We supply steering and gripper units to a large maker of model cars and teaching robots, which reopens our prices every year.
We need a digital micro servo with metal gears, in the 21 g class, to go into those units.

1. Turn the output through 180° on command pulses of 500 to 2500 µs, at 600°/s unloaded on 6 V.
2. Give 0.41 N·m at stall on 6 V. Everyday work is 0.7 kg on a 20 mm horn (0.14 N·m), with pauses.
3. Lost motion at the output: no more than 1°.
4. Run on 4.8 to 6.0 V DC and draw no more than 10.8 W.
5. Drop into our tray: opening 30 × 13.6 mm, and two mounts at 36 mm pitch that need 4.3 mm holes, open to the ends by 2.4 mm slots. There is 22 mm of room below the tray's top face, and 17 mm above it to the tip of the output.
6. Take our stock horns (25-tooth, 5.9 mm spline, M2.5 centre screw), and come with a 200 mm three-wire lead and JR plug.
7. Weigh no more than 23 g with lead and plug.
8. Children jam these units. A stalled servo must cut its own motor current within 5 s.
9. Keep out dust and fine sand. It won't be put in water.
10. Our repair desk must be able to change any gear with a screwdriver and tweezers, without soldering.
11. We take 200,000 a year at €4.20 each, delivered, and expect to give back about 3% a year. Spend where it buys torque or life, not on refinement.
12. The maker is a small-gear and plastics shop. Its finest gear cutter is module 0.3, and assembly is by hand with small presses.

**Design reasoning**

## What the motor and the tray leave open

600°/s is 100 rpm. The price points to an iron-core brushed motor of 10 × 12 × 15 mm, which runs at 24,000 rpm free and gives 3.3 mN·m at 2 A. Behind 0.38 Ω of bridge and lead, its 3 Ω winding stalls at 6 / 3.38 = 1.78 A, or 2.93 mN·m.

With 90% in each of four greased meshes, torque asks for at least 0.41 / (0.00293 × 0.656) = 213:1. Speed, less 5% for drag, allows at most 22,800 / 100 = 228:1. The ratio must fall between them.

| Choice | Alternative | Why it loses |
|---|---|---|
| Four spur stages | Three | They need 192:1, so 5.8 a stage. A 7-tooth pinion then needs a 41-tooth wheel, 12.3 mm at module 0.3; the opening leaves 11.5 mm between 1.05 mm walls |
| Gears stacked on two pins | A pin for each gear | The centres add up to 26.4 mm. Inside the case, about 16 mm is left between motor and output axes |
| Iron-core brushed motor | Coreless or brushless | Smoother or longer-lived, but dearer, and by estimate the torque is reached cold without it |
| Potentiometer | Magnetic encoder | No wear, but it adds a magnet and a chip to the price |
| ABS case | Aluminium | The mouldings are estimated at 4.5 g. At 2.6 times the density the servo comes to about 28 g |

## Folding four meshes into 13.6 mm

The meshes are 7:35, 8:35, 8:35 and 9:21, which gives 5 × 4.375 × 4.375 × 2.33 = 223:1. The first three are module 0.3, the finest available; the last is 0.5 for strength. All large wheels are 10.74 mm across.

The motor stands under a deck, away from the output. The first and third gears share the middle pin. The second sits almost over the motor, on a short pin carried by a hood that bridges the motor pinion. Its wheel is a cup that reaches down round the hood, so a 1.2 mm face costs only 0.5 mm of height above it.

The lid's side walls are scooped round the third and output wheels. Without the scoops, the output wheel would run 0.11 mm from the drafted wall; with them it has at least 0.22 mm, and 0.93 mm of wall remains.

## Teeth, and where steel is worth its price

At stall the last mesh carries 0.41 N·m / 5.15 mm = 80 N. The second and third pinions are steel: each of their teeth works more often than a wheel tooth, and the second has only 0.34 mm between root and bore. The other gears are brass, which is quick to turn, broach and hob.

Brass roots are estimated at up to 230 MPa at stall, about 0.75 of yield. The last two wheels' flanks are estimated at over 1,100 MPa, and above 600 MPa at the working load, against about 520 where brass begins to yield. They will bed in and wear with hard use. So before release both need a harder metal, such as the pinions' steel.

A hob can't cut a pinion right beside a larger wheel. Each compound gear is therefore two pieces: the pinion's teeth are turned down at one end and pressed into a matching broached socket.

## Holding the shafts in plastic

The output runs in a 6 × 10 × 2.5 ball bearing in the lid and a 3 × 6 × 2.5 one in the deck, 11.1 mm apart between centres. The last mesh puts about 64 N on the upper one, and a 20 mm horn at stall adds 29 N. The sum, 93 N, has to be checked against the chosen bearing's static rating.

The middle pin's top end takes about 80 N. A bare 1.24 mm pin would press on the ABS with at least 80 / (1.24 × 2.3) = 28 MPa, which invites creep. A 3.2 mm brass bush, with 2.2 mm bearing between its chamfers, brings that to 80 / (3.2 × 2.2) = 11 MPa. The deck has one too, for 40 N. The pin slides in both, so it comes out for repair.

## Pieces and how they are made

| Pieces | Material | Process | What it asks of the shape |
|---|---|---|---|
| Top, middle and bottom case | ABS | Injection moulding | Straight pull, 0.6° draft on the outer walls; the cable window opens at the seam |
| Three wheels | Brass C360 | Turned, broached, hobbed | A through socket |
| Motor and first pinion | Brass C360 | Turned, drilled, sized, hobbed | Teeth cut right through |
| Second and third pinion | 42CrMo4 | The same | Cut as sold, with no hardening afterwards |
| Output gear | Brass C360 | Turned, tapped, milled, broached, hobbed | A neck below the spline |
| Two pins | 100Cr6 | Headed, hardened, ground | Plain, with chamfered ends |
| Two bushes | Brass C360 | Turned, knurled, sized | Chamfered lead-in |
| Control board | FR4 | Etched, placed, reflowed | Flat, 0.8 mm |
| Grommet | NBR | Moulded | Flange and neck |
| Labels | PET | Die cut | Self-adhesive |

At this volume, moulds pay for themselves and put bearing seats, ribs and screw posts in the case at no extra work. Motor, potentiometer, ball bearings, screws and plug are bought.

## Sensing, wires and heat

The output shaft's flatted tail turns the potentiometer directly, so gear backlash doesn't enter the reading. The board lies flat in the bottom cover. The motor's two tabs solder straight into it, and three thin wires run to the potentiometer. No wire crosses a moving joint.

The lead leaves through a rubber grommet, squeezed in its window and glued to the wires. Working at 0.14 N·m without a pause puts an estimated 1.6 W into the winding, more than the closed case sheds. A thermistor at the motor lets the firmware lower the current at 70 °C.

## Building it by hand, and opening it again

1. Press the lower bearing and bush into the deck. Glue in the motor with its pinion.
2. Slide the first gear under the hood and drop in the middle pin. Add the end pin, then the second, third and output gears, all greased, the last with the upper bearing pressed on. The third and output gears must match the case's mark.
3. Fit the lid with its bush. Glue in the potentiometer from below, then solder in the board, which comes with its lead.
4. Close the bottom cover with four 1.4 × 23 screws, which run through the middle case into the lid. Test, then stick on the labels.

For repair, the same four screws free the lid and every gear but the motor pinion, and the board stays soldered. On refitting, the tail must be turned until its flat finds the potentiometer's hole; a pointed tail and a chamfered hole help.

## Check against the brief

- **Travel and pulses:** the potentiometer reads 280°, so 180° is met; the pulse range is set in firmware, to be tested. There is no hard stop: if the horn is forced into the 80° gap in the track, the servo only crawls until it finds the track again.
- **Speed:** 22,800 / 223 = 102 rpm, or 613°/s. The margin is 2%, so to be tested. The motor order must ask for at least 100 × 223 / 0.95 = 23,500 rpm.
- **Stall torque:** 0.00293 × 223 × 0.656 = 0.43 N·m cold, if each mesh keeps its 90%. That is only 5% over, on an estimate, and has to be measured. At 70 °C the winding's resistance is about 20% higher and leaves about 0.36 N·m, so it is missed when hot. Meeting it hot takes a dearer motor than the model has, one that still gives 0.41 / (223 × 0.656) = 2.8 mN·m at 70 °C, with firmware holding the cold stall under 10.8 W. Before release, please say whether you need that or 0.41 N·m cold is enough.
- **Working load:** missed by the flanks of the last two brass wheels, which yield, until both are of a harder metal. Then to be tested for heat and flank wear.
- **Lost motion:** missed by some servos until their wheels are matched to their cases. With the pins in their true places it is estimated at 0.9°, to be tested on every servo. A middle pin moulded 0.05 mm too close takes about 0.04 mm of backlash, and the last mesh has only 0.02. Such cases can bind, and others will exceed 1°; the final test must sort them out. To keep these few, the third and output wheels need several tooth thicknesses before release, matched to the measured centres of each middle case with its lid, and marked on both and on the spares. How many, and in what steps, has to be worked out from the measured scatter of the mouldings. The thinnest teeth can exceed the 230 MPa estimated at stall, so their roots must still be checked against yield. The model doesn't yet have these thicknesses or the matching marks.
- **Supply and power:** a 3.3 V regulator feeds the logic, so 4.8 V is enough for it. At stall on 6 V the servo draws 6 × 1.78 = 10.7 W at nominal resistance. The margin is 1%, so to be tested. With 0.03 W left for the logic, the winding must have at least 6² / 10.77 − 0.38 = 2.963 Ω.
- **Tray:** met in size. The body is 29.6 × 13.3 mm over its label, with 20.0 mm below the tray's face and 14.6 mm above. Holes and slots are as asked. The lead's end has to go in first, tilted; whether it passes depends on the tray's thickness, which we still need from you, so that is to be tested. If it doesn't, the tray needs a notch for the lead.
- **Horn, lead and plug:** met. The spline has 25 teeth on 5.9 mm and an M2.5 thread 6 mm deep; the three-wire lead is drawn about 208 mm long, to a JR plug.
- **Mass:** 20.7 g against 23 g, met.
- **Stall cut-out:** set to 3 s in firmware, to be tested.
- **Dust:** lapped seams without gaskets, and a greased gap of 0.1 mm round the shaft. To be tested with sand. The upper bearing below the gap has no shields; if any gets in, the collar needs a seal.
- **Repair:** missed for the motor pinion, which is pressed on its shaft, with the motor glued in and soldered to the board. Met for the other four gears, if the third and output gears match the case's mark, and the lid stays with its case. The output gear comes as a spare with its upper bearing on, as that is a press fit. The motor pinion is changed with its middle case. That spare has all its pressed, glued and soldered parts and the lead, and comes together with its own lid and matched third and output gears. It costs far more than a gear. Whether your repair desk accepts that is still to be asked; if not, the motor needs screws and plug-in contacts.
- **Price:** not costed, so €4.20 delivered, and 3% less each year, isn't shown. It needs quotes for the bought parts and a timed assembly. The brushed motor, potentiometer, brass wheels and moulded case serve it. A harder metal for the last two wheels, measuring every case and matching its gears add to it.
- **Shop limits:** met; no gear is finer than module 0.3, and all joints suit hand presses, glue, solder or screws. The teeth's 25° pressure angle needs its own hobs, as the usual ones are 20°.

design.py (build123d, millimetres) builds the pieces and their assembly, and ends with product, the parts list, where each made piece names the folder of its shop programs. Its other words: bodies: what moves as one, the first standing still; joins: how the copies of a body hold; joints: a tree, each at 0 in the pose drawn; couples: gears, screws, belts and cables; cables: drawn only; order: each copy with the way it comes from, and how far; show: about six seconds of the product at work; yearly: how many are made in a year; spec: the ratings, loads, sizes and flows of such a product; drives: what moves each axis; tools: tool points with their payload; tolerances: datums, sizes and fits that matter, by piece. Part 1 of 2:

FILE: design.py
"""Digital micro servo, 21 g class: cored motor, four metal spur stages, potentiometer feedback, three-part ABS case."""
import math
from collections import namedtuple

from build123d import *


# Case. Levels are heights above the floor, on which the heads of the case screws stand.
LENGTH, WIDTH, CORNER_R = 29.6, 13.2, 1.0
WALL, PLATE = 1.05, 0.9  # outer walls; deck and hood
DRAFT, BOSS_DRAFT = 0.6, 0.05  # in degrees, and as the change in radius of a short boss or hole
BASE, LOWER_SEAM, UPPER_SEAM, ROOF, SHOULDER, BLOCK_TOP = 0.3, 6.4, 20.0, 27.6, 25.7, 30.4
BLOCK_CHAMFER, EDGE_R, BASE_R, SEAM_BREAK = 0.7, 0.2, 0.4, 0.1
EAR_SPAN, EAR_THICK = 42.0, 1.6
EAR_PITCH, EAR_HOLE, EAR_SLOT = 36.0, 4.3, 2.4
LOBE_R, LOBE_CHAMFER, LOBE_PROUD = 4.2, 0.8, 0.1
PIP_D, PIP_HIGH, PIP_R = 2.7, 0.7, 0.5
COLLAR_D, COLLAR_HIGH, COLLAR_BORE = 9.1, 0.3, 6.2
PAD_START, PAD_END, PAD_FOOT, PAD_WIDTH, PAD_FLARE, PAD_R = -4.6, -12.7, -13.8, 12.2, 0.15, 0.5
RECESS_LONG, RECESS_WIDE, RECESS_DEEP, RECESS_R = 7.5, 11.3, 0.15, 0.9
LABEL_THICK, LABEL_GAP = 0.1, 0.1
SIDE_LABEL_LONG, SIDE_LABEL_HIGH, SIDE_LABEL_R = 27.0, 12.6, 0.5
WINDOW_WIDE, WINDOW_HIGH = 5.0, 2.1
RELIEF, RELIEF_R, RELIEF_EDGE_R = 3.3, 1.4, 0.3
LAP_THICK, LAP_HIGH, LAP_PLAY = 0.5, 0.4, 0.05  # tongue of both seams
RIB, TIE_RIB, RIB_PLAY, LEAD_IN, ROOM_R = 1.2, 1.1, 0.05, 0.3, 0.3

# Case screws, thread-forming
SCREW_PITCH_X, SCREW_PITCH_Y = 26.2, 9.7
SCREW_D, SCREW_LONG, HEAD_D, HEAD_HIGH = 1.4, 23.0, 2.7, 1.16
POINT_D, POINT_LONG, CROSS_WIDE, CROSS_DEEP = 0.3, 1.1, 0.35, 0.7
SCREW_CLEAR, SCREW_PILOT, PILOT_DEEP, POST_R = 1.6, 1.1, 4.7, 1.8  # two diameters of full thread bite

# Gear train, 223 : 1 in four meshes. The two loaded pinions are steel, the other gears brass.
# At stall the brass roots carry up to 230 MPa with their notch, 0.75 of the yield, and the flanks bed in; at the rated load the roots carry 80 MPa.
# The last two meshes have 0.035 and 0.02 of backlash and their gears 0.01 of play on the pins: the output loses 0.9 degrees in all.
Gear = namedtuple("Gear", "module teeth shift outside thinning")
FAST_MODULE = 0.3
LAST_MODULE, PRESSURE_ANGLE, CLOSE_CUT, OUTPUT_CUT, FREE_CUT = 0.5, 25.0, 0.005, 0.015, 0.025  # the cuts thin the teeth for backlash
WHEEL_D, WHEEL_GAP = 10.74, 0.3  # the side walls are scooped to this gap round the two loaded wheels
MOTOR_PINION, FAST_PINION = Gear(FAST_MODULE, 7, 0.45, 2.87, CLOSE_CUT), Gear(FAST_MODULE, 8, 0.45, 3.19, CLOSE_CUT)
FAST_WHEEL = Gear(FAST_MODULE, 35, -0.6, WHEEL_D, FREE_CUT)  # first, second and third wheels
LAST_PINION, OUTPUT_WHEEL = Gear(LAST_MODULE, 9, 0.25, 5.72, CLOSE_CUT), Gear(LAST_MODULE, 21, -0.54, WHEEL_D, OUTPUT_CUT)
MOTOR_CENTRES, FAST_CENTRES, LAST_CENTRES = 6.26, 6.41, 7.35  # 6.3, 6.45 and 7.5, drawn in by the shifts
OUTPUT_X = 7.3
MIDDLE_X = OUTPUT_X - LAST_CENTRES
END_X, MOTOR_X = MIDDLE_X - FAST_CENTRES, MIDDLE_X - MOTOR_CENTRES
FACE_1, FACE_2, FACE_3, OUTPUT_FACE = 0.8, 1.2, 2.0, 2.9
CUP_D, CUP_WEB = 6.4, 0.5  # the second wheel is a cup that reaches down round the hood
FAST_STUB, LAST_STUB = 2.6, 4.6  # each pinion's teeth, turned down to this, key it into its wheel
STUB_TIGHT, STUB_CLEAR = 0.005, 0.03  # tight on each flank and clear at the tip
ROOT_CLEAR = 0.25  # in modules; the socket clears the root and its fillets, so that the press doesn't close the bore
HUB_PROUD, TOOTH_CHAMFER = 0.1, 0.1
GEAR_BORE, BORE_CHAMFER, PIN_POINT, SEAT_CHAMFER = 1.25, 0.15, 0.2, 0.1
PIN_D, FIRST_BORE = GEAR_BORE - 0.01, GEAR_BORE + 0.02  # the fast first gear has 0.03 of play
PIN_TIGHT = 0.02  # the end pin in the hood
BUSH_BORE = PIN_D + 0.005  # a close sliding fit
BUSH_D, BUSH_BOSS_D, TOP_BUSH_LONG = 3.2, 5.2, 2.6  # the middle pin slides into both bushes, and the lid traps it
BUSH_TIGHT, KNURL_DEEP = 0.04, 0.1  # a bush's knurl bites in the case, and is drawn smooth at its mean size
GEAR_GAP, OUTPUT_GAP, GEAR_FLOAT, END_FLOAT, UNIT_PLAY = 0.25, 0.4, 0.1, 0.1, 0.02
STACK_FLOAT = 0.2  # end play of the first and third gears together, between the bushes
RING_SEAT_FIT, END_SEAT_FIT, SEAT_FIT, SEAT_ZONE = "JS11", [-0.03, 0.035], [-0.04, 0.035], 0.1  # size and position of the moulded seats that set the gears' centres

# Motor, N20 size
MOTOR_D, MOTOR_FLATS, MOTOR_LONG, MOTOR_CAP, MOTOR_EDGE_R = 12.0, 10.0, 15.0, 2.0, 0.6
MOTOR_BOSS_D, MOTOR_BOSS_HIGH, MOTOR_SHAFT_D, MOTOR_SHAFT_OUT = 4.0, 0.6, 1.0, 2.0
TAB_PITCH, TAB_WIDE, TAB_THICK, TAB_LONG = 8.0, 0.9, 0.25, 1.0
CAP_STEP, CAN_END, AIR_GAP, ARMATURE_D, ARMATURE_LONG, POLE_GAP, COMMUTATOR_D = 0.2, 1.0, 0.2, 7.6, 8.5, 1.0, 2.2
MOTOR_PINION_LONG, MOTOR_PINION_BORE, PINION_SHIM = 1.3, MOTOR_SHAFT_D - 0.015, 0.1  # pressed down onto a shim that is laid on the boss
SHAFT_ROOM = 0.35  # over the pinion, for the rotor's end play
MOTOR_PILOT = MOTOR_BOSS_D + 2 * UNIT_PLAY

# Control board
BOARD_THICK, BOARD_PLAY = 0.8, 0.2
SOLDER_ROOM, POCKET_DEEP, POCKET_WIDE = 1.0, 0.55, 1.3  # narrow pockets in the floor take the tips of the hand-soldered joints
BOARD_START, BOARD_END, BOARD_WIDE, BOARD_NECK, BOARD_NOTCH, BOARD_R = -12.4, 10.2, 10.3, 4.2, -10.2, 0.5
BOARD_NOSE, NOSE_START, NOSE_RAMP = 9.3, 8.0, 0.8  # its narrow end lies between two legs of the middle case
LEG_X, LEG_WIDE, LEG_GROOVE = 9.3, 2.0, 0.2  # the legs slide into shallow grooves of the cover
BOARD_HOLE = MOTOR_BOSS_D + 0.2
TAB_HOLE, LEAD_HOLE, SENSOR_HOLE = 1.2, 0.7, 0.55
TAB_PADS = [(MOTOR_X + k * TAB_PITCH / 2, 0) for k in (1, -1)]
LEAD_PADS = [(9.0, k * 1.6) for k in (-1, 0, 1)]  # ground, supply, pulse
SENSOR_PADS = [(0.5, 2.9 + k * 1.2) for k in (-1, 0, 1)]  # +3V3, wiper, ground

# Levels inside, from the floor of the cover up
FLOOR = BASE + WALL
BOARD_Z = FLOOR - POCKET_DEEP + SOLDER_ROOM
DECK_UNDER = BOARD_Z + BOARD_THICK + MOTOR_LONG
THRUST_HIGH, THRUST_D = 0.1, 2.6
DECK_TOP = DECK_UNDER + PLATE
GEAR_1_Z = DECK_TOP + THRUST_HIGH
MOTOR_PINION_Z = DECK_UNDER + MOTOR_BOSS_HIGH + PINION_SHIM
HOOD_UNDER = MOTOR_PINION_Z + MOTOR_PINION_LONG + SHAFT_ROOM
GEAR_2_Z = HOOD_UNDER + PLATE + THRUST_HIGH
GEAR_3_Z = GEAR_2_Z + CUP_WEB + GEAR_GAP
OUTPUT_Z = GEAR_3_Z + FACE_3 + OUTPUT_GAP
OUTPUT_TOP = OUTPUT_Z + OUTPUT_FACE
GEAR_2_TOP, GEAR_3_TOP = GEAR_3_Z + FACE_3 + GEAR_GAP, OUTPUT_TOP - STACK_FLOAT
BUSH_LONG, TOP_BUSH_END, TOP_BUSH_PROUD = GEAR_1_Z - DECK_UNDER, OUTPUT_TOP + TOP_BUSH_LONG, 0.2
PIN_BOSS_D, MIDDLE_PIN_LONG, END_PIN_LONG = 3.6, 11.9, 6.3
HOOD_TAPER, HOOD_STEP = 4.0, 0.15
CRADLE_END, SEAT_END = 9.0, 12.4  # lower ends of the ribs round motor and potentiometer
MOTOR_RIB_PITCH, POT_RIB_PITCH, BOARD_RIB_X = 4.4, 4.0, (MOTOR_X, 3.0, 6.8)

# Ball bearings of the output
Bearing = namedtuple("Bearing", "bore outside wide")
UPPER_BEARING, LOWER_BEARING = Bearing(6.0, 10.0, 2.5), Bearing(3.0, 6.0, 2.5)  # MR106 and MR63ZZ
RING_WALL, RING_STEP, RING_CHAMFER, RING_TIGHT = 0.6, 0.1, 0.1, 0.04
SEAT_TIGHT, SEAT_LOOSE = 0.005, 0.01  # the upper bearing is pressed on the shaft (k5) and locates it; in the lower one the shaft slides
UPPER_BEARING_Z = OUTPUT_TOP + RING_STEP
LOWER_BEARING_Z = DECK_TOP - LOWER_BEARING.wide

# Potentiometer, 9 mm, without stops
POT_SIDE, POT_R, POT_HIGH, POT_ROTOR_D, POT_LUG_X, POT_LUG_PITCH, POT_LUG_LONG = 9.0, 2.2, 3.0, 4.4, -3.7, 2.0, 1.6
WIPER_D, WIPER_THICK, POT_FLAT = 6.8, 1.0, 2.0
POT_TOP = LOWER_BEARING_Z - PLATE

# Output shaft. The spline is the standard servo horn face: 25 teeth, 5.9 mm, with an M2.5 centre screw.
TIP = BASE + 34.3
SPLINE_TEETH, SPLINE_D, SPLINE_ROOT, SPLINE_LAND, SPLINE_LONG, SPLINE_CHAMFER = 25, 5.9, 5.25, 0.1, 3.1, 0.4
NECK_D, NECK_LONG = 5.2, 0.9
HORN_THREAD, HORN_CORE, HORN_THREAD_DEEP, HORN_DRILL_DEEP, HORN_SINK = 2.5, 2.05, 6.0, 8.0, 3.2  # depths
UPPER_STEP_D, STEM_D, TAIL_D = 7.0, 3.6, 2.5
TAIL_FLAT = POT_FLAT + 0.02  # a push fit in the potentiometer's rotor, so that it reads without play
TAIL_START, TAIL_END = POT_TOP + 0.6, POT_TOP - 2.9
TAIL_POINT = 0.8  # reaches in past the flat, and so leads that in too

# Lead, grommet and JR plug (three sockets at 2.54 mm, supply in the middle; it stacks in rows 2.54 apart)
WIRE_D, WIRE_PITCH, SENSOR_WIRE_D, SENSOR_BEND = 1.1, 1.15, 0.6, 2.0
LEAD_Z = LOWER_SEAM - WINDOW_HIGH / 2
GROMMET_WIDE, GROMMET_HIGH, GROMMET_THICK, GROMMET_NECK, GROMMET_R, JAMB_PITCH = 5.8, 3.5, 1.45, 0.8, 0.4, 6.6
GROMMET_SEAT, GROMMET_NECK_HIGH, GROMMET_SLOT = 1.2, 2.5, 0.85  # flange and neck are squeezed by about 15%, and the slot is glued to the wires
PLUG_LONG, PLUG_WIDE, PLUG_THICK, PLUG_GRIP, PLUG_STEP, PLUG_KEY, PLUG_PITCH, PLUG_R = 14.0, 7.9, 2.5, 5.0, 0.2, 0.6, 2.54, 0.5
CONTACT_SIDE, CONTACT_LONG, CONTACT_BACK, PIN_WAY = 1.5, 11.5, 1.5, 0.9
LATCH_START, LATCH_LONG, LATCH_WIDE, LANCE_LONG, LANCE_WIDE = 5.4, 5.2, 1.8, 3.6, 1.1

UP = (Align.CENTER, Align.CENTER, Align.MIN)
DOWN = (Align.CENTER, Align.CENTER, Align.MAX)
ABOVE, BELOW = (0, 0, 1), (0, 0, -1)
SLOPE = math.tan(math.radians(DRAFT))
SCREW_SPOTS = [(x * SCREW_PITCH_X / 2, y * SCREW_PITCH_Y / 2) for x in (-1, 1) for y in (-1, 1)]
LOWER_INSET = (UPPER_SEAM - LOWER_SEAM) * SLOPE
END_WALL_X, GROOVE_Y = LENGTH / 2 - LOWER_INSET - WALL, WIDTH / 2 - LOWER_INSET - WALL + LEG_GROOVE
RECESS_X = PAD_START - RECESS_LONG / 2


def level(z):
    return Plane.XY.offset(z)


def outline(inset=0.0):
    """The case in plan."""
    with BuildSketch() as plan:
        RectangleRounded(LENGTH - 2 * inset, WIDTH - 2 * inset, CORNER_R - inset)
    return plan.sketch


def room_plan(inset, shrink=0.0):
    """The room inside the walls, less the four screw posts in its corners; shrink moves its whole edge inward."""
    half_x, half_y, post_r = LENGTH / 2 - inset - shrink, WIDTH / 2 - inset - shrink, POST_R + shrink
    with BuildSketch() as plan:
        Rectangle(2 * half_x, 2 * half_y)
        with GridLocations(SCREW_PITCH_X + RELIEF, SCREW_PITCH_Y + RELIEF, 2, 2):
            RectangleRounded(RELIEF + 2 * post_r, RELIEF + 2 * post_r, post_r, mode=Mode.SUBTRACT)
        fillet([v for v in plan.vertices() if abs(v.X) > half_x - 0.01 or abs(v.Y) > half_y - 0.01], ROOM_R - shrink)
    return plan.sketch


def drafted_room(inset, mouth, end):
    """That room from its mouth to its end, with draft."""
    with BuildPart() as room:
        for z in (mouth, end):
            with BuildSketch(level(z)):
                add(room_plan(inset, abs(z - mouth) * SLOPE))
        loft(ruled=True)
    return room.part


def lap(inset, play=0.0):
    """The tongue of a seam in plan: the inner half of each wall, between the screw posts. With play, the rebate that takes it."""
    with BuildSketch() as plan:
        Rectangle(LENGTH - 2 * (inset - LAP_THICK - play), WIDTH - 2 * (inset - LAP_THICK - play))
        Rectangle(LENGTH - 2 * (inset + 2 * play), WIDTH - 2 * (inset + 2 * play), mode=Mode.SUBTRACT)
        with Locations(*SCREW_SPOTS):
            Rectangle(2 * (POST_R + ROOM_R + LAP_THICK - play), 2 * (POST_R + ROOM_R + END_FLOAT - play), mode=Mode.SUBTRACT)
    return plan.sketch


def lower_lap(play=0.0):
    """The lower seam has neither tongue nor rebate at the legs, nor at the cable window, where the whole wall bears on the grommet's neck."""
    with BuildSketch() as plan:
        add(lap(LOWER_INSET + WALL, play))
        with Locations((END_WALL_X, 0)):
            Rectangle(2 * WALL, GROMMET_WIDE + 2 * END_FLOAT, mode=Mode.SUBTRACT)
        with Locations((LEG_X, 0)):
            Rectangle(LEG_WIDE + 2 * (WALL - play), WIDTH, mode=Mode.SUBTRACT)
    return plan.sketch


def drafted(plan, start, end, draft=DRAFT):
    """A body on a plan that narrows from one level to another."""
    with BuildPart() as body:
        with BuildSketch(level(start)):
            add(plan)
        extrude(amount=end - start, taper=draft)
    return body.part


def top_skin():
    """The outside of the top case: ears, sloping shoulder, label pad, gear block, lobe, pip and collar."""
    with BuildPart() as block:
        with BuildSketch(level(UPPER_SEAM)):
            with Locations(((LENGTH / 2 + MIDDLE_X) / 2, 0)):
                RectangleRounded(LENGTH / 2 - MIDDLE_X, WIDTH, CORNER_R)
        extrude(amount=BLOCK_TOP - UPPER_SEAM, taper=DRAFT)
        chamfer(block.edges().group_by(Axis.Z)[-1], BLOCK_CHAMFER)
    with BuildPart() as ears:
        with BuildSketch(level(UPPER_SEAM)):
            RectangleRounded(EAR_SPAN, WIDTH, CORNER_R)
        extrude(amount=EAR_THICK, taper=DRAFT)
        with BuildSketch(level(UPPER_SEAM)):
            with GridLocations(EAR_PITCH, 0, 2, 1):
                Circle(EAR_HOLE / 2)
            with GridLocations(EAR_SPAN, 0, 2, 1):
                Rectangle(EAR_SPAN - EAR_PITCH, EAR_SLOT)
        extrude(amount=EAR_THICK, mode=Mode.SUBTRACT)
        fillet([e for e in ears.edges().group_by(Axis.Z)[-1] if abs(e.center().Y) > EAR_HOLE / 2 + 0.1], EDGE_R)
    with BuildPart() as skin:
        add(drafted(outline(), UPPER_SEAM, ROOF))
        with BuildSketch(Plane.XZ):
            Polygon((PAD_START, ROOF), (-LENGTH / 2, ROOF), (-LENGTH / 2, SHOULDER), align=None)
        extrude(amount=WIDTH, both=True, mode=Mode.SUBTRACT)
        fillet([e for e in skin.edges() if e.bounding_box().min.Z > SHOULDER - 0.1 and abs(e.center().X - PAD_START) > 0.01], EDGE_R)
        for z, x, wide in ((SHOULDER, PAD_FOOT, PAD_WIDTH + 2 * PAD_FLARE), (ROOF, PAD_END, PAD_WIDTH)):
            with BuildSketch(level(z)):
                with Locations((x / 2, 0)):
                    RectangleRounded(-x, wide, PAD_R)
        loft()
        with BuildSketch(level(ROOF)):
            with Locations((RECESS_X, 0)):
                RectangleRounded(RECESS_LONG, RECESS_WIDE, RECESS_R)
        extrude(amount=-RECESS_DEEP, mode=Mode.SUBTRACT)
        add(block.part)
        add(ears.part)
        with BuildPart() as lobe:
            with Locations((MIDDLE_X, 0, ROOF)):
                Cone(LOBE_R, LOBE_R - BOSS_DRAFT, BLOCK_TOP + LOBE_PROUD - ROOF, align=UP)
            chamfer(lobe.edges().group_by(Axis.Z)[-1], LOBE_CHAMFER)
        for x, d, high, r in ((MIDDLE_X, PIP_D, PIP_HIGH, PIP_R), (OUTPUT_X, COLLAR_D, COLLAR_HIGH, EDGE_R)):
            with BuildPart() as boss:
                with Locations((x, 0, BLOCK_TOP)):
                    Cylinder(d / 2, high, align=UP)
                fillet(boss.edges().group_by(Axis.Z)[-1], r)
    return skin.part


def make_top_case():
    outside, housing = UPPER_BEARING.outside - RING_TIGHT, UPPER_BEARING.outside / 2 + WALL
    ceiling, bush_mouth, pin_mouth = BLOCK_TOP - WALL, OUTPUT_TOP + TOP_BUSH_PROUD, GEAR_2_TOP + GEAR_FLOAT
    with BuildPart() as room:
        with BuildSketch(Plane.XZ):
            Polygon((-LENGTH / 2, UPPER_SEAM), (LENGTH / 2, UPPER_SEAM), (LENGTH / 2, ceiling), (MIDDLE_X + WALL + LEAD_IN, ceiling), (MIDDLE_X + WALL, ROOF - WALL - RECESS_DEEP),
                    (PAD_END + WALL, ROOF - WALL - RECESS_DEEP), (-LENGTH / 2, SHOULDER - 2 * WALL), align=None)
        extrude(amount=WIDTH, both=True)
        with BuildSketch(level(UPPER_SEAM)):
            with Locations((MIDDLE_X, 0)):
                Circle(LOBE_R - WALL)
        extrude(amount=bush_mouth + LEAD_IN - UPPER_SEAM, taper=DRAFT)
        add(drafted_room(WALL, UPPER_SEAM, BLOCK_TOP), mode=Mode.INTERSECT)
        for x, top in ((MIDDLE_X, GEAR_3_Z + FACE_3), (OUTPUT_X, OUTPUT_TOP)):
            with BuildSketch(level(UPPER_SEAM)):
                with Locations((x, 0)):
                    Circle(WHEEL_D / 2 + WHEEL_GAP)
            extrude(amount=top + WHEEL_GAP - UPPER_SEAM, taper=DRAFT)
    with BuildPart() as case:
        add(top_skin())
        add(room.part, mode=Mode.SUBTRACT)
        with BuildSketch(level(UPPER_SEAM)):
            add(lap(WALL, LAP_PLAY))
        extrude(amount=LAP_HIGH + END_FLOAT, mode=Mode.SUBTRACT)
        # Housing of the upper bearing, tied to the end wall
        with Locations((OUTPUT_X, 0, UPPER_BEARING_Z + LEAD_IN)):
            Cone(housing, housing + BOSS_DRAFT, ceiling - UPPER_BEARING_Z - LEAD_IN, align=UP)
        with BuildSketch(level(ceiling)):
            with Locations((OUTPUT_X + housing, 0)):
                Rectangle(WALL, 2 * RIB)
        extrude(amount=UPPER_BEARING_Z + 2 * LEAD_IN - ceiling, taper=DRAFT)
        # Boss of the top bush, joined on one side to the lobe, which takes its load, and boss of the end pin
        with Locations((MIDDLE_X, 0, bush_mouth)):
            Cone(BUSH_BOSS_D / 2, BUSH_BOSS_D / 2 + BOSS_DRAFT, ceiling - bush_mouth, align=UP)
        with BuildSketch(level(ROOF - WALL)):
            with Locations((END_X, 0)):
                Circle(PIN_BOSS_D / 2)
        extrude(amount=pin_mouth - ROOF + WALL, taper=2 * DRAFT)
        with BuildSketch(Plane.XZ.shift_origin((OUTPUT_X, 0, 0))):
            mouth, seat, clear = UPPER_BEARING_Z + LEAD_IN, UPPER_BEARING_Z + UPPER_BEARING.wide, outside / 2 - RING_WALL
            Polygon((0, OUTPUT_TOP), (outside / 2 + LEAD_IN, OUTPUT_TOP), (outside / 2 + LEAD_IN, mouth), (outside / 2, mouth + LEAD_IN), (outside / 2, seat), (clear, seat),
                    (clear - RING_STEP, seat + RING_STEP), (COLLAR_BORE / 2, seat + RING_STEP), (COLLAR_BORE / 2, TIP), (0, TIP), align=None)
        revolve(axis=Axis((OUTPUT_X, 0, 0), (0, 0, 1)), mode=Mode.SUBTRACT)
        for x, d, start, end, lead in ((MIDDLE_X, BUSH_D, bush_mouth, TOP_BUSH_END, SEAT_CHAMFER), (END_X, GEAR_BORE, pin_mouth, HOOD_UNDER + END_PIN_LONG + END_FLOAT, LEAD_IN)):
            with Locations((x, 0, start)):
                Cylinder(d / 2, end - start, align=UP, mode=Mode.SUBTRACT)
                Cone(d / 2 + lead, d / 2 - lead, 2 * lead, align=UP, mode=Mode.SUBTRACT)
        with Locations(*[(x, y, UPPER_SEAM) for x, y in SCREW_SPOTS]):
            Cylinder(SCREW_PILOT / 2, PILOT_DEEP, align=UP, mode=Mode.SUBTRACT)
            Cone(SCREW_CLEAR / 2, SCREW_PILOT / 2, LEAD_IN, align=UP, mode=Mode.SUBTRACT)
    return case.part


def pinion_room():
    """The pilot for the motor's boss, and above it the room for its pinion under the hood."""
    pilot = MOTOR_PILOT / 2
    with BuildPart() as room:
        with BuildSketch(Plane.XZ.shift_origin((MOTOR_X, 0, 0))):
            Polygon((0, DECK_UNDER), (pilot + LEAD_IN, DECK_UNDER), (pilot, DECK_UNDER + LEAD_IN), (pilot, DECK_TOP),
                    (pilot - (HOOD_UNDER - DECK_TOP) * math.tan(math.radians(HOOD_TAPER)), HOOD_UNDER), (0, HOOD_UNDER), align=None)
        revolve(axis=Axis((MOTOR_X, 0, 0), (0, 0, 1)))
    return room.part


def rib(x, y, along_x, along_y, end):
    """A rib that hangs from the deck down to a level, its lower edges chamfered as a lead-in."""
    with BuildPart() as hanging:
        with BuildSketch(level(DECK_UNDER)):
            with Locations((x, y)):
                Rectangle(along_x, along_y)
        extrude(amount=end - DECK_UNDER, taper=DRAFT)
        chamfer(hanging.edges().group_by(Axis.Z)[0].filter_by(Axis.X if along_y > along_x else Axis.Y), LEAD_IN)
    return hanging.part


def board_leg():
    """A rib beside the potentiometer that runs on past the seam, and lines the board up while it is soldered."""
    face, side = POT_SIDE / 2 + RIB_PLAY, WIDTH / 2 - WALL / 2
    with BuildPart() as leg:
        with BuildSketch(level(DECK_UNDER)):
            with Locations((LEG_X, (face + side) / 2)):
                Rectangle(LEG_WIDE, side - face)
        extrude(amount=BOARD_Z - DECK_UNDER, taper=DRAFT)
        with BuildSketch(level(LOWER_SEAM)):
            with Locations((0, GROOVE_Y - LAP_PLAY)):
                Rectangle(LENGTH, WALL, align=(Align.CENTER, Align.MIN))
        extrude(amount=-LOWER_SEAM, taper=-DRAFT, mode=Mode.SUBTRACT)
        chamfer(leg.edges().group_by(Axis.Z)[0].filter_by(Axis.X), EDGE_R)
    return leg.part


def make_middle_case():
    outside, pilot = LOWER_BEARING.outside - RING_TIGHT, MOTOR_PILOT / 2
    side, leg = WIDTH / 2 - WALL / 2, board_leg()
    with BuildPart() as hood:  # bridges the motor pinion and carries the pin of the second gear
        with BuildSketch(level(DECK_TOP)):
            with Locations((MOTOR_X, 0)):
                Circle(pilot + WALL)
        extrude(amount=GEAR_2_Z - THRUST_HIGH - DECK_TOP, taper=2 * DRAFT)
        with Locations((MIDDLE_X, 0, DECK_TOP)):
            Cone(FAST_WHEEL.outside / 2 + GEAR_GAP, FAST_WHEEL.outside / 2 + GEAR_GAP + BOSS_DRAFT, GEAR_2_Z - DECK_TOP, align=UP, mode=Mode.SUBTRACT)
        with BuildSketch(level(HOOD_UNDER)):
            with Locations((MOTOR_X, 0)):
                Circle(pilot - HOOD_STEP)
        extrude(amount=PLATE, taper=HOOD_TAPER)
    with BuildPart() as case:
        add(drafted(outline(), UPPER_SEAM, LOWER_SEAM))
        chamfer(case.edges().group_by(Axis.Z)[0] + case.edges().group_by(Axis.Z)[-1], SEAM_BREAK)
        # Gear deck, with the tongue of the upper seam round it
        with BuildSketch(level(UPPER_SEAM)):
            add(lap(WALL))
        extrude(amount=LAP_HIGH)
        with BuildSketch(level(DECK_TOP)):
            add(room_plan(WALL))
        extrude(amount=UPPER_SEAM + LAP_HIGH - DECK_TOP, mode=Mode.SUBTRACT)
        add(hood.part)
        with Locations((END_X, 0, GEAR_2_Z)):
            Cylinder(THRUST_D / 2, THRUST_HIGH, align=DOWN)
        # Room for motor, potentiometer and wires, with the rebate of the lower seam
        add(drafted_room(LOWER_INSET + WALL, LOWER_SEAM, DECK_UNDER), mode=Mode.SUBTRACT)
        with BuildSketch(level(LOWER_SEAM)):
            add(lower_lap(LAP_PLAY))
        extrude(amount=LAP_HIGH + END_FLOAT, mode=Mode.SUBTRACT)
        # A cross wall and four ribs cradle the motor; four ribs and the board's two legs key the potentiometer.
        cross_x = MOTOR_X + MOTOR_D / 2 + 2 * RIB_PLAY
        add(rib(cross_x + RIB / 2, 0, RIB, 2 * side, CRADLE_END))
        for x, face, end in ((MOTOR_X - MOTOR_RIB_PITCH / 2, MOTOR_FLATS / 2, CRADLE_END), (MOTOR_X + MOTOR_RIB_PITCH / 2, MOTOR_FLATS / 2, CRADLE_END),
                             (OUTPUT_X - POT_RIB_PITCH / 2, POT_SIDE / 2, SEAT_END)):
            for way in (-1, 1):
                add(rib(x, way * (face + RIB_PLAY + side) / 2, RIB, side - face - RIB_PLAY, end))
        add(leg)
        mirror(leg, about=Plane.XZ)
        for start, stop in ((cross_x + RIB / 2, OUTPUT_X - POT_SIDE / 2 - RIB_PLAY), (OUTPUT_X + POT_SIDE / 2 + RIB_PLAY, END_WALL_X + WALL / 2)):
            add(rib((start + stop) / 2, 0, stop - start, RIB, SEAT_END))
        # Housing of the lower bearing, tied to the walls; the potentiometer seats on its underside.
        with Locations((OUTPUT_X, 0, DECK_UNDER)):
            Box(POT_SIDE + RIB, TIE_RIB, DECK_UNDER - POT_TOP, align=DOWN)
        with BuildSketch(level(DECK_UNDER)):
            with Locations((OUTPUT_X, 0)):
                Circle(outside / 2 + WALL)
        extrude(amount=POT_TOP - DECK_UNDER, taper=DRAFT)
        with BuildSketch(Plane.XZ.shift_origin((OUTPUT_X, 0, 0))):
            clear = outside / 2 - RING_WALL
            Polygon((0, POT_TOP), (clear, POT_TOP), (clear, LOWER_BEARING_Z), (outside / 2, LOWER_BEARING_Z), (outside / 2, DECK_TOP - LEAD_IN),
                    (outside / 2 + LEAD_IN, DECK_TOP), (0, DECK_TOP), align=None)
        revolve(axis=Axis((OUTPUT_X, 0, 0), (0, 0, 1)), mode=Mode.SUBTRACT)
        add(pinion_room(), mode=Mode.SUBTRACT)
        # The middle pin and its bush stop on the cross wall, the end pin on a conical ledge.
        with Locations((MIDDLE_X, 0, DECK_TOP)):
            Cylinder(BUSH_D / 2, PLATE, align=DOWN, mode=Mode.SUBTRACT)
            Cone(BUSH_D / 2 - SEAT_CHAMFER, BUSH_D / 2 + SEAT_CHAMFER, 2 * SEAT_CHAMFER, align=DOWN, mode=Mode.SUBTRACT)
        seat = (PIN_D - PIN_TIGHT) / 2
        with Locations((END_X, 0, GEAR_2_Z)):
            Cylinder(seat, GEAR_2_Z - HOOD_UNDER - PIN_POINT, align=DOWN, mode=Mode.SUBTRACT)
            Cone(seat - SEAT_CHAMFER, seat + SEAT_CHAMFER, 2 * SEAT_CHAMFER, align=DOWN, mode=Mode.SUBTRACT)
        with Locations((END_X, 0, HOOD_UNDER)):
            Cone(seat - PIN_POINT, seat, PIN_POINT, align=UP, mode=Mode.SUBTRACT)
        # The screw holes widen from the middle toward both seams.
        waist = (LOWER_SEAM + UPPER_SEAM) / 2
        with Locations(*[(x, y, waist) for x, y in SCREW_SPOTS]):
            Cone(SCREW_CLEAR / 2, SCREW_CLEAR / 2 + LOWER_INSET / 2, UPPER_SEAM - waist, align=UP, mode=Mode.SUBTRACT)
            Cone(SCREW_CLEAR / 2 + LOWER_INSET / 2, SCREW_CLEAR / 2, waist - LOWER_SEAM, align=DOWN, mode=Mode.SUBTRACT)
    return case.part


def bottom_skin():
    """The outside of the bottom cover, its corners relieved for the screw heads."""
    with BuildPart() as skin:
        add(drafted(outline(LOWER_INSET), LOWER_SEAM, BASE))
        fillet(skin.edges().group_by(Axis.Z)[0], BASE_R)
        with BuildSketch(level(HEAD_HIGH)):
            with GridLocations(LENGTH, WIDTH, 2, 2):
                RectangleRounded(2 * RELIEF, 2 * RELIEF, RELIEF_R)
        extrude(amount=-HEAD_HIGH, mode=Mode.SUBTRACT)
        seats = skin.edges().filter_by(Plane.XY).filter_by_position(Axis.Z, HEAD_HIGH - 0.01, HEAD_HIGH + 0.01)
        fillet([e for e in seats if abs(e.center().X) > LENGTH / 2 - CORNER_R or abs(e.center().Y) > WIDTH / 2 - CORNER_R], RELIEF_EDGE_R)
    return skin.part


def make_bottom_cover():
    with BuildPart() as jambs:  # squeeze the grommet's flange against the end wall
        with BuildSketch(level(FLOOR)):
            with Locations((END_WALL_X - GROMMET_SEAT - RIB / 2, 0)):
                with GridLocations(0, JAMB_PITCH, 1, 2):
                    Rectangle(RIB, 2 * RIB)
        extrude(amount=LOWER_SEAM - FLOOR, taper=DRAFT)
        chamfer(jambs.edges().group_by(Axis.Z)[-1].group_by(Axis.X)[-1], LEAD_IN)
    with BuildPart() as cover:
        add(bottom_skin())
        with BuildSketch(level(LOWER_SEAM)):
            add(lower_lap())
        extrude(amount=LAP_HIGH)
        with BuildPart(mode=Mode.SUBTRACT):
            add(drafted_room(LOWER_INSET + WALL, LOWER_SEAM, FLOOR))
            with BuildSketch(level(LOWER_SEAM)):
                with Locations((LEG_X, 0)):
                    Rectangle(LEG_WIDE, 2 * GROOVE_Y)
            extrude(amount=FLOOR - LOWER_SEAM, taper=DRAFT)
            # The floor steps up over the corner reliefs, and three ribs back the board, with play for the motor's length.
            with BuildSketch(level(FLOOR)):
                with GridLocations(LENGTH, WIDTH, 2, 2):
                    RectangleRounded(2 * (RELIEF + WALL), 2 * (RELIEF + WALL), RELIEF_R + WALL)
            extrude(amount=HEAD_HIGH - BASE, mode=Mode.SUBTRACT)
            with Locations(*[(x, 0, FLOOR) for x in BOARD_RIB_X]):
                Box(RIB, WIDTH, BOARD_Z - BOARD_PLAY - FLOOR, align=UP, mode=Mode.SUBTRACT)
            add(jambs.part, mode=Mode.SUBTRACT)
        # Pockets for the solder joints
        with BuildSketch(level(FLOOR)):
            with Locations(*TAB_PADS):
                SlotCenterToCenter(TAB_WIDE, POCKET_WIDE, rotation=90)
            for pads in (LEAD_PADS, SENSOR_PADS):
                SlotCenterPoint(pads[1], pads[2], POCKET_WIDE)
        extrude(amount=-POCKET_DEEP, mode=Mode.SUBTRACT)
        with Locations((LENGTH / 2, 0, LOWER_SEAM)):
            Box(2 * (WALL + LEAD_IN), WINDOW_WIDE, WINDOW_HIGH, align=DOWN, mode=Mode.SUBTRACT)
        with Locations(*[(x, y, HEAD_HIGH) for x, y in SCREW_SPOTS]):
            Cone(SCREW_CLEAR / 2, SCREW_CLEAR / 2 + BOSS_DRAFT, LOWER_SEAM - HEAD_HIGH, align=UP, mode=Mode.SUBTRACT)
    return cover.part


def polar(r, angle):
    return r * math.cos(angle), r * math.sin(angle)


def tooth_form(gear):
    """The root and base radii of an involute gear, and half the angle of a tooth as a function of the radius."""
    module, teeth, shift, _, thinning = gear
    alpha = math.radians(PRESSURE_ANGLE)
    base = module * teeth / 2 * math.cos(alpha)
    at_base = (math.pi / 2 + 2 * shift * math.tan(alpha) - thinning / module) / teeth + math.tan(alpha) - alpha

    def half(r):
        roll = math.acos(min(base / r, 1))
        return at_base - math.tan(roll) + roll

    return module * (teeth / 2 + shift - 1.25), base, half


def tooth_gaps(gear, start, end):
    """The gaps of an involute spur gear between two levels, with a tooth on +x."""
    root, base, half = tooth_form(gear)
    foot, past, pitch = max(root, base), gear.outside / 2 + 0.02, 2 * math.pi / gear.teeth
    radii = [foot + (past - foot) * f for f in (0, 0.15, 0.4, 0.7, 1)]
    with BuildSketch() as gap:
        with BuildLine():
            for flank in (half, lambda r: pitch - half(r)):
                Spline([polar(r, flank(r)) for r in radii])
                if base > root:
                    Line(polar(root, flank(root)), polar(base, flank(base)))
            for r in (root, past):
                ThreePointArc(polar(r, half(r)), polar(r, pitch / 2), polar(r, pitch - half(r)))
        make_face()
    with BuildPart() as gaps:
        with BuildSketch(level(start)):
            with PolarLocations(0, gear.teeth):
                add(gap.sketch)
        extrude(amount=end - start)
    return gaps.part


def stub_socket(pinion, stub_d):
    """Corners of the broached bore that takes a pinion's turned-down teeth. It grips their flanks, which are nearly parallel, and so doesn't squeeze the hub."""
    root, base, half = tooth_form(pinion)
    radii = (root + ROOT_CLEAR * pinion.module, base, (base + stub_d / 2) / 2, stub_d / 2 + STUB_CLEAR)
    flank = [(r, half(r) - STUB_TIGHT / r) for r in radii]
    tooth = [(r, -angle) for r, angle in flank] + [(radii[-1], 0)] + flank[::-1]
    return [polar(r, 2 * math.pi * k / pinion.teeth + angle) for k in range(pinion.teeth) for r, angle in tooth]


def wheel_profile(gear, face):
    """Radius and height round a wheel's blank."""
    r = gear.outside / 2
    return [(r - TOOTH_CHAMFER, 0), (r, TOOTH_CHAMFER), (r, face - TOOTH_CHAMFER), (r - TOOTH_CHAMFER, face)]


def pinion_profile(gear, long, stub_d, seat):
    """Radius and height round a pinion's blank, from the end that enters its wheel."""
    r, stub = gear.outside / 2, stub_d / 2
    return [(stub - LEAD_IN, 0), (stub, LEAD_IN), (stub, seat), (r, seat), (r, long - TOOTH_CHAMFER), (r - TOOTH_CHAMFER, long)]


def turned(profile, bore=0.0):
    with BuildPart() as blank:
        with BuildSketch(Plane.XZ):
            Polygon((bore / 2, profile[0][1]), *profile, (bore / 2, profile[-1][1]), align=None)
        revolve(axis=Axis.Z)
    return blank.part


def wheel(gear, face, pinion, stub_d):
    with BuildPart() as part:
        add(turned(wheel_profile(gear, face)))
        add(tooth_gaps(gear, 0, face), mode=Mode.SUBTRACT)
        with BuildSketch():
            Polygon(*stub_socket(pinion, stub_d), align=None)
        extrude(amount=face, mode=Mode.SUBTRACT)
    return part.part


def pinion(gear, profile, bore, lead=BORE_CHAMFER):
    with BuildPart() as part:
        add(turned(profile, bore))
        chamfer(part.edges().filter_by(GeomType.CIRCLE).group_by(SortBy.RADIUS)[0], lead)
        add(tooth_gaps(gear, 0, profile[-1][1]), mode=Mode.SUBTRACT)
    return part.part


MOTOR_PINION_PROFILE = wheel_profile(MOTOR_PINION, MOTOR_PINION_LONG)
PINION_1_PROFILE = pinion_profile(FAST_PINION, GEAR_3_Z - GEAR_1_Z, FAST_STUB, HUB_PROUD + FACE_1)
PINION_2_PROFILE = pinion_profile(FAST_PINION, GEAR_2_TOP - GEAR_2_Z, FAST_STUB, CUP_WEB)
PINION_3_PROFILE = pinion_profile(LAST_PINION, GEAR_3_TOP - GEAR_3_Z, LAST_STUB, FACE_3)


def make_motor_pinion():
    return pinion(MOTOR_PINION, MOTOR_PINION_PROFILE, MOTOR_PINION_BORE, SEAT_CHAMFER)


def make_first_wheel():
    return wheel(FAST_WHEEL, FACE_1, FAST_PINION, FAST_STUB)


def make_first_pinion():
    return pinion(FAST_PINION, PINION_1_PROFILE, FIRST_BORE)


def make_second_wheel():
    with BuildPart() as cup:
        add(wheel(FAST_WHEEL, FACE_2, FAST_PINION, FAST_STUB))
        Cylinder(CUP_D / 2, FACE_2 - CUP_WEB, align=UP, mode=Mode.SUBTRACT)
    return cup.part


def make_second_pinion():
    return pinion(FAST_PINION, PINION_2_PROFILE, GEAR_BORE)


def make_third_wheel():
    return wheel(FAST_WHEEL, FACE_3, LAST_PINION, LAST_STUB)


def make_third_pinion():
    return pinion(LAST_PINION, PINION_3_PROFILE, GEAR_BORE)


def output_profile():
    """Radius and height round the output gear, from its tail to the tip of the spline; the wheel's underside is zero."""
    tail, lower, stem, upper, step = TAIL_D / 2, (LOWER_BEARING.bore - SEAT_LOOSE) / 2, STEM_D / 2, (UPPER_BEARING.bore + SEAT_TIGHT) / 2, UPPER_STEP_D / 2
    spline, neck, foot = SPLINE_D / 2, NECK_D / 2, TIP - SPLINE_LONG
    profile = [(tail - TAIL_POINT, TAIL_END), (tail, TAIL_END + TAIL_POINT), (tail, TAIL_START), (lower, TAIL_START + lower - tail), (lower, DECK_TOP + END_FLOAT), (stem, DECK_TOP + END_FLOAT), (stem, OUTPUT_Z),
               *[(r, OUTPUT_Z + z) for r, z in wheel_profile(OUTPUT_WHEEL, OUTPUT_FACE)],
               (step, OUTPUT_TOP), (step, UPPER_BEARING_Z), (upper, UPPER_BEARING_Z), (upper, foot - NECK_LONG - EDGE_R), (upper - EDGE_R, foot - NECK_LONG),
               (neck, foot - NECK_LONG), (neck, foot), (spline, foot), (spline, TIP - SPLINE_CHAMFER), (spline - SPLINE_CHAMFER, TIP)]
    return [(r, z - OUTPUT_Z) for r, z in profile]


def spline_corners():
    """The serrated outline of the spline, with a land on each tooth."""
    pitch, land, r = 2 * math.pi / SPLINE_TEETH, SPLINE_LAND / SPLINE_D, SPLINE_D / 2 + 0.01
    return [polar(radius, k * pitch + angle) for k in range(SPLINE_TEETH) for radius, angle in ((r, -land), (r, land), (SPLINE_ROOT / 2, pitch / 2))]


def make_output_gear():
    tip = TIP - OUTPUT_Z
    with BuildPart() as gear:
        add(turned(output_profile()))
        add(tooth_gaps(OUTPUT_WHEEL, 0, OUTPUT_FACE), mode=Mode.SUBTRACT)
        with BuildSketch(level(tip)):
            Circle(SPLINE_D)
            Polygon(*spline_corners(), align=None, mode=Mode.SUBTRACT)
        extrude(amount=-SPLINE_LONG, mode=Mode.SUBTRACT)
        with Locations((0, 0, tip)):
            Cylinder(HORN_THREAD / 2, HORN_THREAD_DEEP, align=DOWN, mode=Mode.SUBTRACT)
            Cylinder(HORN_CORE / 2, HORN_DRILL_DEEP, align=DOWN, mode=Mode.SUBTRACT)
            Cone(0, HORN_SINK / 2, HORN_SINK / 2, align=DOWN, mode=Mode.SUBTRACT)
        # The flat on the tail turns the potentiometer
        with Locations((TAIL_FLAT - TAIL_D / 2, 0, TAIL_END - OUTPUT_Z)):
            Box(TAIL_D, TAIL_D, TAIL_START - TAIL_END - LEAD_IN, align=(Align.MIN, Align.CENTER, Align.MIN), mode=Mode.SUBTRACT)
    return gear.part


def pin(long):
    with BuildPart() as part:
        Cylinder(PIN_D / 2, long, align=UP)
        chamfer(part.edges().filter_by(GeomType.CIRCLE), PIN_POINT)
    return part.part


def make_middle_pin():
    return pin(MIDDLE_PIN_LONG)


def make_end_pin():
    return pin(END_PIN_LONG)


def bush_profile(long):
    """Radius and height round a bush of the middle pin, from the end that enters the case."""
    r = (BUSH_D + BUSH_TIGHT) / 2
    return [(r - BORE_CHAMFER, 0), (r, BORE_CHAMFER), (r, long - SEAT_CHAMFER), (r - SEAT_CHAMFER, long)]


def bush(long):
    with BuildPart() as part:
        add(turned(bush_profile(long), BUSH_BORE))
        with Locations((0, 0, long)):
            Cone(BUSH_BORE / 2, BUSH_BORE / 2 + BORE_CHAMFER, BORE_CHAMFER, align=DOWN, mode=Mode.SUBTRACT)
    return part.part


def make_pin_bush():
    """Spreads the 40 N that the middle pin's foot takes at stall over the deck, at 14 MPa; the first gear runs on its end face."""
    return bush(BUSH_LONG)


def make_top_bush():
    """Spreads the 80 N that the middle pin's top takes at stall over the lid, at 11 MPa; its end face holds the third gear down."""
    return bush(TOP_BUSH_LONG)


def bearing_ring(bearing, inner):
    bore, outside, wide = bearing
    split = bore / 2 + RING_WALL
    with BuildPart() as ring:
        with BuildSketch():
            Circle(split if inner else outside / 2)
            Circle(bore / 2 if inner else split + 2 * UNIT_PLAY, mode=Mode.SUBTRACT)
        extrude(amount=wide)
        chamfer(ring.edges().filter_by(GeomType.CIRCLE).group_by(SortBy.RADIUS)[0 if inner else -1], RING_CHAMFER)
        if not inner:
            with Locations((0, 0, 0), (0, 0, wide)):
                Cylinder(outside / 2 - RING_WALL, 2 * RING_STEP, mode=Mode.SUBTRACT)
    return ring.part


def make_upper_inner_ring():
    return bearing_ring(UPPER_BEARING, True)


def make_upper_outer_ring():
    return bearing_ring(UPPER_BEARING, False)


def make_lower_inner_ring():
    return bearing_ring(LOWER_BEARING, True)


def make_lower_outer_ring():
    return bearing_ring(LOWER_BEARING, False)


def make_motor():
    """Flatted can with end cap, bosses and two solder tabs; its front face is zero."""
    with BuildPart() as motor:
        for start, end, inset in ((0, MOTOR_CAP - MOTOR_LONG, 0), (MOTOR_CAP - MOTOR_LONG, -MOTOR_LONG, CAP_STEP)):
            with BuildSketch(level(start)):
                Circle(MOTOR_D / 2 - inset)
                Rectangle(MOTOR_D, MOTOR_FLATS - 2 * inset, mode=Mode.INTERSECT)
            extrude(amount=end - start)
        fillet(motor.edges().group_by(Axis.Z)[-1], MOTOR_EDGE_R)
        Cylinder(MOTOR_BOSS_D / 2, MOTOR_BOSS_HIGH, align=UP)
        with Locations((0, 0, -MOTOR_LONG)):
            Cylinder(MOTOR_BOSS_D / 2, BOARD_THICK, align=DOWN)
            with GridLocations(TAB_PITCH, 0, 2, 1):
                Box(TAB_THICK, TAB_WIDE, TAB_LONG, align=DOWN)
            Cylinder(MOTOR_SHAFT_D / 2 + UNIT_PLAY, MOTOR_LONG + MOTOR_BOSS_HIGH, align=UP, mode=Mode.SUBTRACT)
        # Room of the armature between the magnets
        with Locations((0, 0, -CAN_END)):
            Cylinder(ARMATURE_D / 2 + AIR_GAP, MOTOR_LONG - MOTOR_CAP - CAN_END, align=DOWN, mode=Mode.SUBTRACT)
    return motor.part


def make_motor_rotor():
    """Shaft, three-pole iron armature and commutator."""
    with BuildPart() as rotor:
        with Locations((0, 0, MOTOR_SHAFT_OUT)):
            Cylinder(MOTOR_SHAFT_D / 2, MOTOR_SHAFT_OUT + MOTOR_LONG, align=DOWN)
        chamfer(rotor.edges().group_by(Axis.Z)[-1], SEAT_CHAMFER)
        with BuildSketch(level(-CAN_END - AIR_GAP)):
            Circle(ARMATURE_D / 2)
            with PolarLocations(ARMATURE_D / 2, 3):
                Rectangle(ARMATURE_D / 2, POLE_GAP, mode=Mode.SUBTRACT)
        extrude(amount=-ARMATURE_LONG)
        with Locations((0, 0, -CAN_END - AIR_GAP)):
            Cylinder(COMMUTATOR_D / 2, MOTOR_LONG - MOTOR_CAP - CAN_END - 2 * AIR_GAP, align=DOWN)
    return rotor.part

def make_potentiometer():
    """Square housing with three solder lugs; its upper face is zero."""
    with BuildPart() as pot:
        with BuildSketch():
            RectangleRounded(POT_SIDE, POT_SIDE, POT_R)
        extrude(amount=-POT_HIGH)
        Cylinder(POT_ROTOR_D / 2 + UNIT_PLAY, POT_HIGH, align=DOWN, mode=Mode.SUBTRACT)
        with Locations((0, 0, -POT_HIGH / 2)):
            Cylinder(WIPER_D / 2 + END_FLOAT, WIPER_THICK + 2 * UNIT_PLAY, mode=Mode.SUBTRACT)
        with Locations((POT_LUG_X, 0, -POT_HIGH)):
            with GridLocations(0, POT_LUG_PITCH, 1, 3):
                Box(TAB_THICK, TAB_WIDE, POT_LUG_LONG, align=DOWN)
    return pot.part


def make_potentiometer_rotor():
    """Hub with a chamfered D hole, and the disc that carries the wiper."""
    with BuildPart() as rotor:
        Cylinder(POT_ROTOR_D / 2, POT_HIGH, align=DOWN)
        with Locations((0, 0, -POT_HIGH / 2)):
            Cylinder(WIPER_D / 2, WIPER_THICK)
        with BuildSketch():
            Circle(TAIL_D / 2)
            with Locations((POT_FLAT - TAIL_D / 2, 0)):
                Rectangle(TAIL_D, TAIL_D, align=(Align.MIN, Align.CENTER), mode=Mode.SUBTRACT)
        extrude(amount=-POT_HIGH, mode=Mode.SUBTRACT)
        chamfer(rotor.faces().sort_by(Axis.Z)[-1].inner_wires()[0].edges(), LEAD_IN)
    return rotor.part


def board_plan():
    with BuildSketch() as plan:
        side = [(BOARD_START, BOARD_NECK), (BOARD_NOTCH, BOARD_NECK), (BOARD_NOTCH, BOARD_WIDE), (NOSE_START - NOSE_RAMP, BOARD_WIDE), (NOSE_START, BOARD_NOSE), (BOARD_END, BOARD_NOSE)]
        Polygon(*[(x, -wide / 2) for x, wide in side], *[(x, wide / 2) for x, wide in reversed(side)], align=None)
        fillet(plan.vertices(), BOARD_R)
        with Locations((MOTOR_X, 0)):
            Circle(BOARD_HOLE / 2, mode=Mode.SUBTRACT)
    return plan.sketch


def make_control_board():
    with BuildPart() as board:
        with BuildSketch():
            add(board_plan())
            for pads, hole in ((TAB_PADS, TAB_HOLE), (LEAD_PADS, LEAD_HOLE), (SENSOR_PADS, SENSOR_HOLE)):
                with Locations(*pads):
                    Circle(hole / 2, mode=Mode.SUBTRACT)
        extrude(amount=BOARD_THICK)
    return board.part


def make_grommet():
    """Drawn unsqueezed: flange behind the end wall, neck in the window, and a slot that grips the three wires; z runs along the lead."""
    with BuildPart() as grommet:
        with BuildSketch():
            RectangleRounded(GROMMET_HIGH, GROMMET_WIDE, GROMMET_R)
        extrude(amount=-GROMMET_THICK)
        with BuildSketch():
            RectangleRounded(GROMMET_NECK_HIGH, WINDOW_WIDE, EDGE_R)
        extrude(amount=GROMMET_NECK)
        with BuildSketch():
            SlotCenterToCenter(2 * WIRE_PITCH, GROMMET_SLOT, rotation=90)
        extrude(amount=GROMMET_THICK, both=True, mode=Mode.SUBTRACT)
    return grommet.part


def make_top_label():
    with BuildPart() as label:
        with BuildSketch():
            RectangleRounded(RECESS_LONG - 2 * LABEL_GAP, RECESS_WIDE - 2 * LABEL_GAP, RECESS_R - LABEL_GAP)
        extrude(amount=LABEL_THICK)
    return label.part


def make_side_label():
    with BuildPart() as label:
        with BuildSketch():
            RectangleRounded(SIDE_LABEL_LONG, SIDE_LABEL_HIGH, SIDE_LABEL_R)
        extrude(amount=LABEL_THICK)
    return label.part


def make_case_screw():
    with BuildPart() as screw:
        with BuildSketch(Plane.XZ):
            with BuildLine():
                Polyline((HEAD_D / 2, HEAD_HIGH / 2), (HEAD_D / 2, 0), (SCREW_D / 2, 0), (SCREW_D / 2, POINT_LONG - SCREW_LONG), (POINT_D / 2, -SCREW_LONG), (0, -SCREW_LONG),
                         (0, HEAD_HIGH), (HEAD_D / 2 - HEAD_HIGH / 2, HEAD_HIGH))
                RadiusArc((HEAD_D / 2 - HEAD_HIGH / 2, HEAD_HIGH), (HEAD_D / 2, HEAD_HIGH / 2), HEAD_HIGH / 2)
            make_face()
        revolve(axis=Axis.Z)
        with BuildSketch(level(HEAD_HIGH)):
            Rectangle(SCREW_D, CROSS_WIDE)
            Rectangle(CROSS_WIDE, SCREW_D)
        extrude(amount=-CROSS_DEEP, mode=Mode.SUBTRACT)
    return screw.part


def make_plug_housing():
    """The wires enter at x = 0; two chamfers key it in the receiver."""
    with BuildPart() as plug:
        with BuildSketch(Plane.YZ) as nose:
            Rectangle(PLUG_WIDE, PLUG_THICK)
            chamfer(nose.vertices().group_by(Axis.Y)[0], PLUG_KEY)
        extrude(amount=PLUG_LONG)
        with BuildSketch():
            RectangleRounded(2 * PLUG_LONG, PLUG_WIDE, PLUG_R)
        extrude(amount=PLUG_THICK, both=True, mode=Mode.INTERSECT)
        Box(PLUG_GRIP, PLUG_WIDE + 2 * PLUG_STEP, PLUG_THICK, align=(Align.MIN, Align.CENTER, Align.CENTER))
        with GridLocations(0, PLUG_PITCH, 1, 3):
            Box(CONTACT_BACK + CONTACT_LONG, CONTACT_SIDE, CONTACT_SIDE, align=(Align.MIN, Align.CENTER, Align.CENTER), mode=Mode.SUBTRACT)
            Box(PLUG_LONG, PIN_WAY, PIN_WAY, align=(Align.MIN, Align.CENTER, Align.CENTER), mode=Mode.SUBTRACT)
            # A window over each contact, with the lance that latches it
            with Locations((LATCH_START, 0, 0)):
                Box(LATCH_LONG, LATCH_WIDE, PLUG_THICK, align=(Align.MIN, Align.CENTER, Align.MIN), mode=Mode.SUBTRACT)
            with Locations((PLUG_GRIP, 0, CONTACT_SIDE / 2)):
                Box(LANCE_LONG, LANCE_WIDE, (PLUG_THICK - CONTACT_SIDE) / 2, align=(Align.MIN, Align.CENTER, Align.MIN))
    return plug.part


def make_plug_contact():
    with BuildPart() as contact:
        with BuildSketch(Plane.YZ):
            Rectangle(CONTACT_SIDE, CONTACT_SIDE)
            Rectangle(WIRE_D, WIRE_D, mode=Mode.SUBTRACT)
        extrude(amount=CONTACT_LONG)
    return contact.part


def meshing_turn(gear, mate, mate_turn, toward):
    """How far a gear is turned so that it meshes with its mate, which lies in the direction toward."""
    return (toward + (180 + (toward + 180 - mate_turn) * mate.teeth) / gear.teeth) % (360 / gear.teeth)


TURN_3 = meshing_turn(LAST_PINION, OUTPUT_WHEEL, 0, 0)
TURN_2 = meshing_turn(FAST_PINION, FAST_WHEEL, TURN_3, 0)
TURN_1 = meshing_turn(FAST_PINION, FAST_WHEEL, TURN_2, 180)
MOTOR_TURN = meshing_turn(MOTOR_PINION, FAST_WHEEL, TURN_1, 0)

HANK_X, HANK_Y, HANK_STRAIGHT, HANK_R, HANK_STEP = -11.0, 18.0, 20.0, 8.4, 1.2
PLUG_Z = PLUG_THICK / 2
PLUG_AT = Location((HANK_X, HANK_Y, PLUG_Z), (0, 0, 180))
SIDE_LABEL_Z = (LOWER_SEAM + UPPER_SEAM) / 2

if __name__ == "__main__":
    screw, contact = make_case_screw(), make_plug_contact()
    assembly = Compound(children=[
        Location() * make_middle_case(),  # Middle case-1
        Location() * make_top_case(),  # Top case-1
        Location() * make_bottom_cover(),  # Bottom cover-1
        *[Location((x, y, HEAD_HIGH), (180, 0, 0)) * screw for x, y in SCREW_SPOTS],  # Case screw
        Location((MOTOR_X, 0, DECK_UNDER)) * make_motor(),  # Motor-1
        Location((MOTOR_X, 0, DECK_UNDER)) * make_motor_rotor(),  # Motor rotor-1
        Location((MOTOR_X, 0, MOTOR_PINION_Z), (0, 0, MOTOR_TURN)) * make_motor_pinion(),  # Motor pinion-1
        Location((MIDDLE_X, 0, DECK_UNDER)) * make_pin_bush(),  # Pin bush-1
        Location((MIDDLE_X, 0, TOP_BUSH_END), (180, 0, 0)) * make_top_bush(),  # Top bush-1
        Location((MIDDLE_X, 0, DECK_UNDER)) * make_middle_pin(),  # Middle pin-1
        Location((END_X, 0, HOOD_UNDER)) * make_end_pin(),  # End pin-1
        Location((MIDDLE_X, 0, GEAR_1_Z + HUB_PROUD), (0, 0, TURN_1)) * make_first_wheel(),  # First wheel-1
        Location((MIDDLE_X, 0, GEAR_1_Z), (0, 0, TURN_1)) * make_first_pinion(),  # First pinion-1
        Location((END_X, 0, GEAR_2_Z + CUP_WEB - FACE_2), (0, 0, TURN_2)) * make_second_wheel(),  # Second wheel-1
        Location((END_X, 0, GEAR_2_Z), (0, 0, TURN_2)) * make_second_pinion(),  # Second pinion-1
        Location((MIDDLE_X, 0, GEAR_3_Z), (0, 0, TURN_3)) * make_third_wheel(),  # Third wheel-1
        Location((MIDDLE_X, 0, GEAR_3_Z), (0, 0, TURN_3)) * make_third_pinion(),  # Third pinion-1
        Location((OUTPUT_X, 0, OUTPUT_Z)) * make_output_gear(),  # Output gear-1
        Location((OUTPUT_X, 0, UPPER_BEARING_Z)) * make_upper_inner_ring(),  # Upper inner ring-1
        Location((OUTPUT_X, 0, UPPER_BEARING_Z)) * make_upper_outer_ring(),  # Upper outer ring-1
        Location((OUTPUT_X, 0, LOWER_BEARING_Z)) * make_lower_inner_ring(),  # Lower inner ring-1
        Location((OUTPUT_X, 0, LOWER_BEARING_Z)) * make_lower_outer_ring(),  # Lower outer ring-1
        Location((OUTPUT_X, 0, POT_TOP)) * make_potentiometer(),  # Potentiometer-1
        Location((OUTPUT_X, 0, POT_TOP)) * make_potentiometer_rotor(),  # Potentiometer rotor-1
        Location((0, 0, BOARD_Z)) * make_control_board(),  # Control board-1
        Location((END_WALL_X, 0, LEAD_Z), (0, 90, 0)) * make_grommet(),  # Grommet-1
        Location((RECESS_X, 0, ROOF - RECESS_DEEP)) * make_top_label(),  # Top label-1
        Location((0, WIDTH / 2 - LOWER_INSET / 2, SIDE_LABEL_Z), (-90 - DRAFT, 0, 0)) * make_side_label(),  # Side label-1
        PLUG_AT * make_plug_housing(),  # Plug housing-1
        *[PLUG_AT * Location((CONTACT_BACK, k * PLUG_PITCH, 0)) * contact for k in (-1, 0, 1)],  # Plug contact
    ])
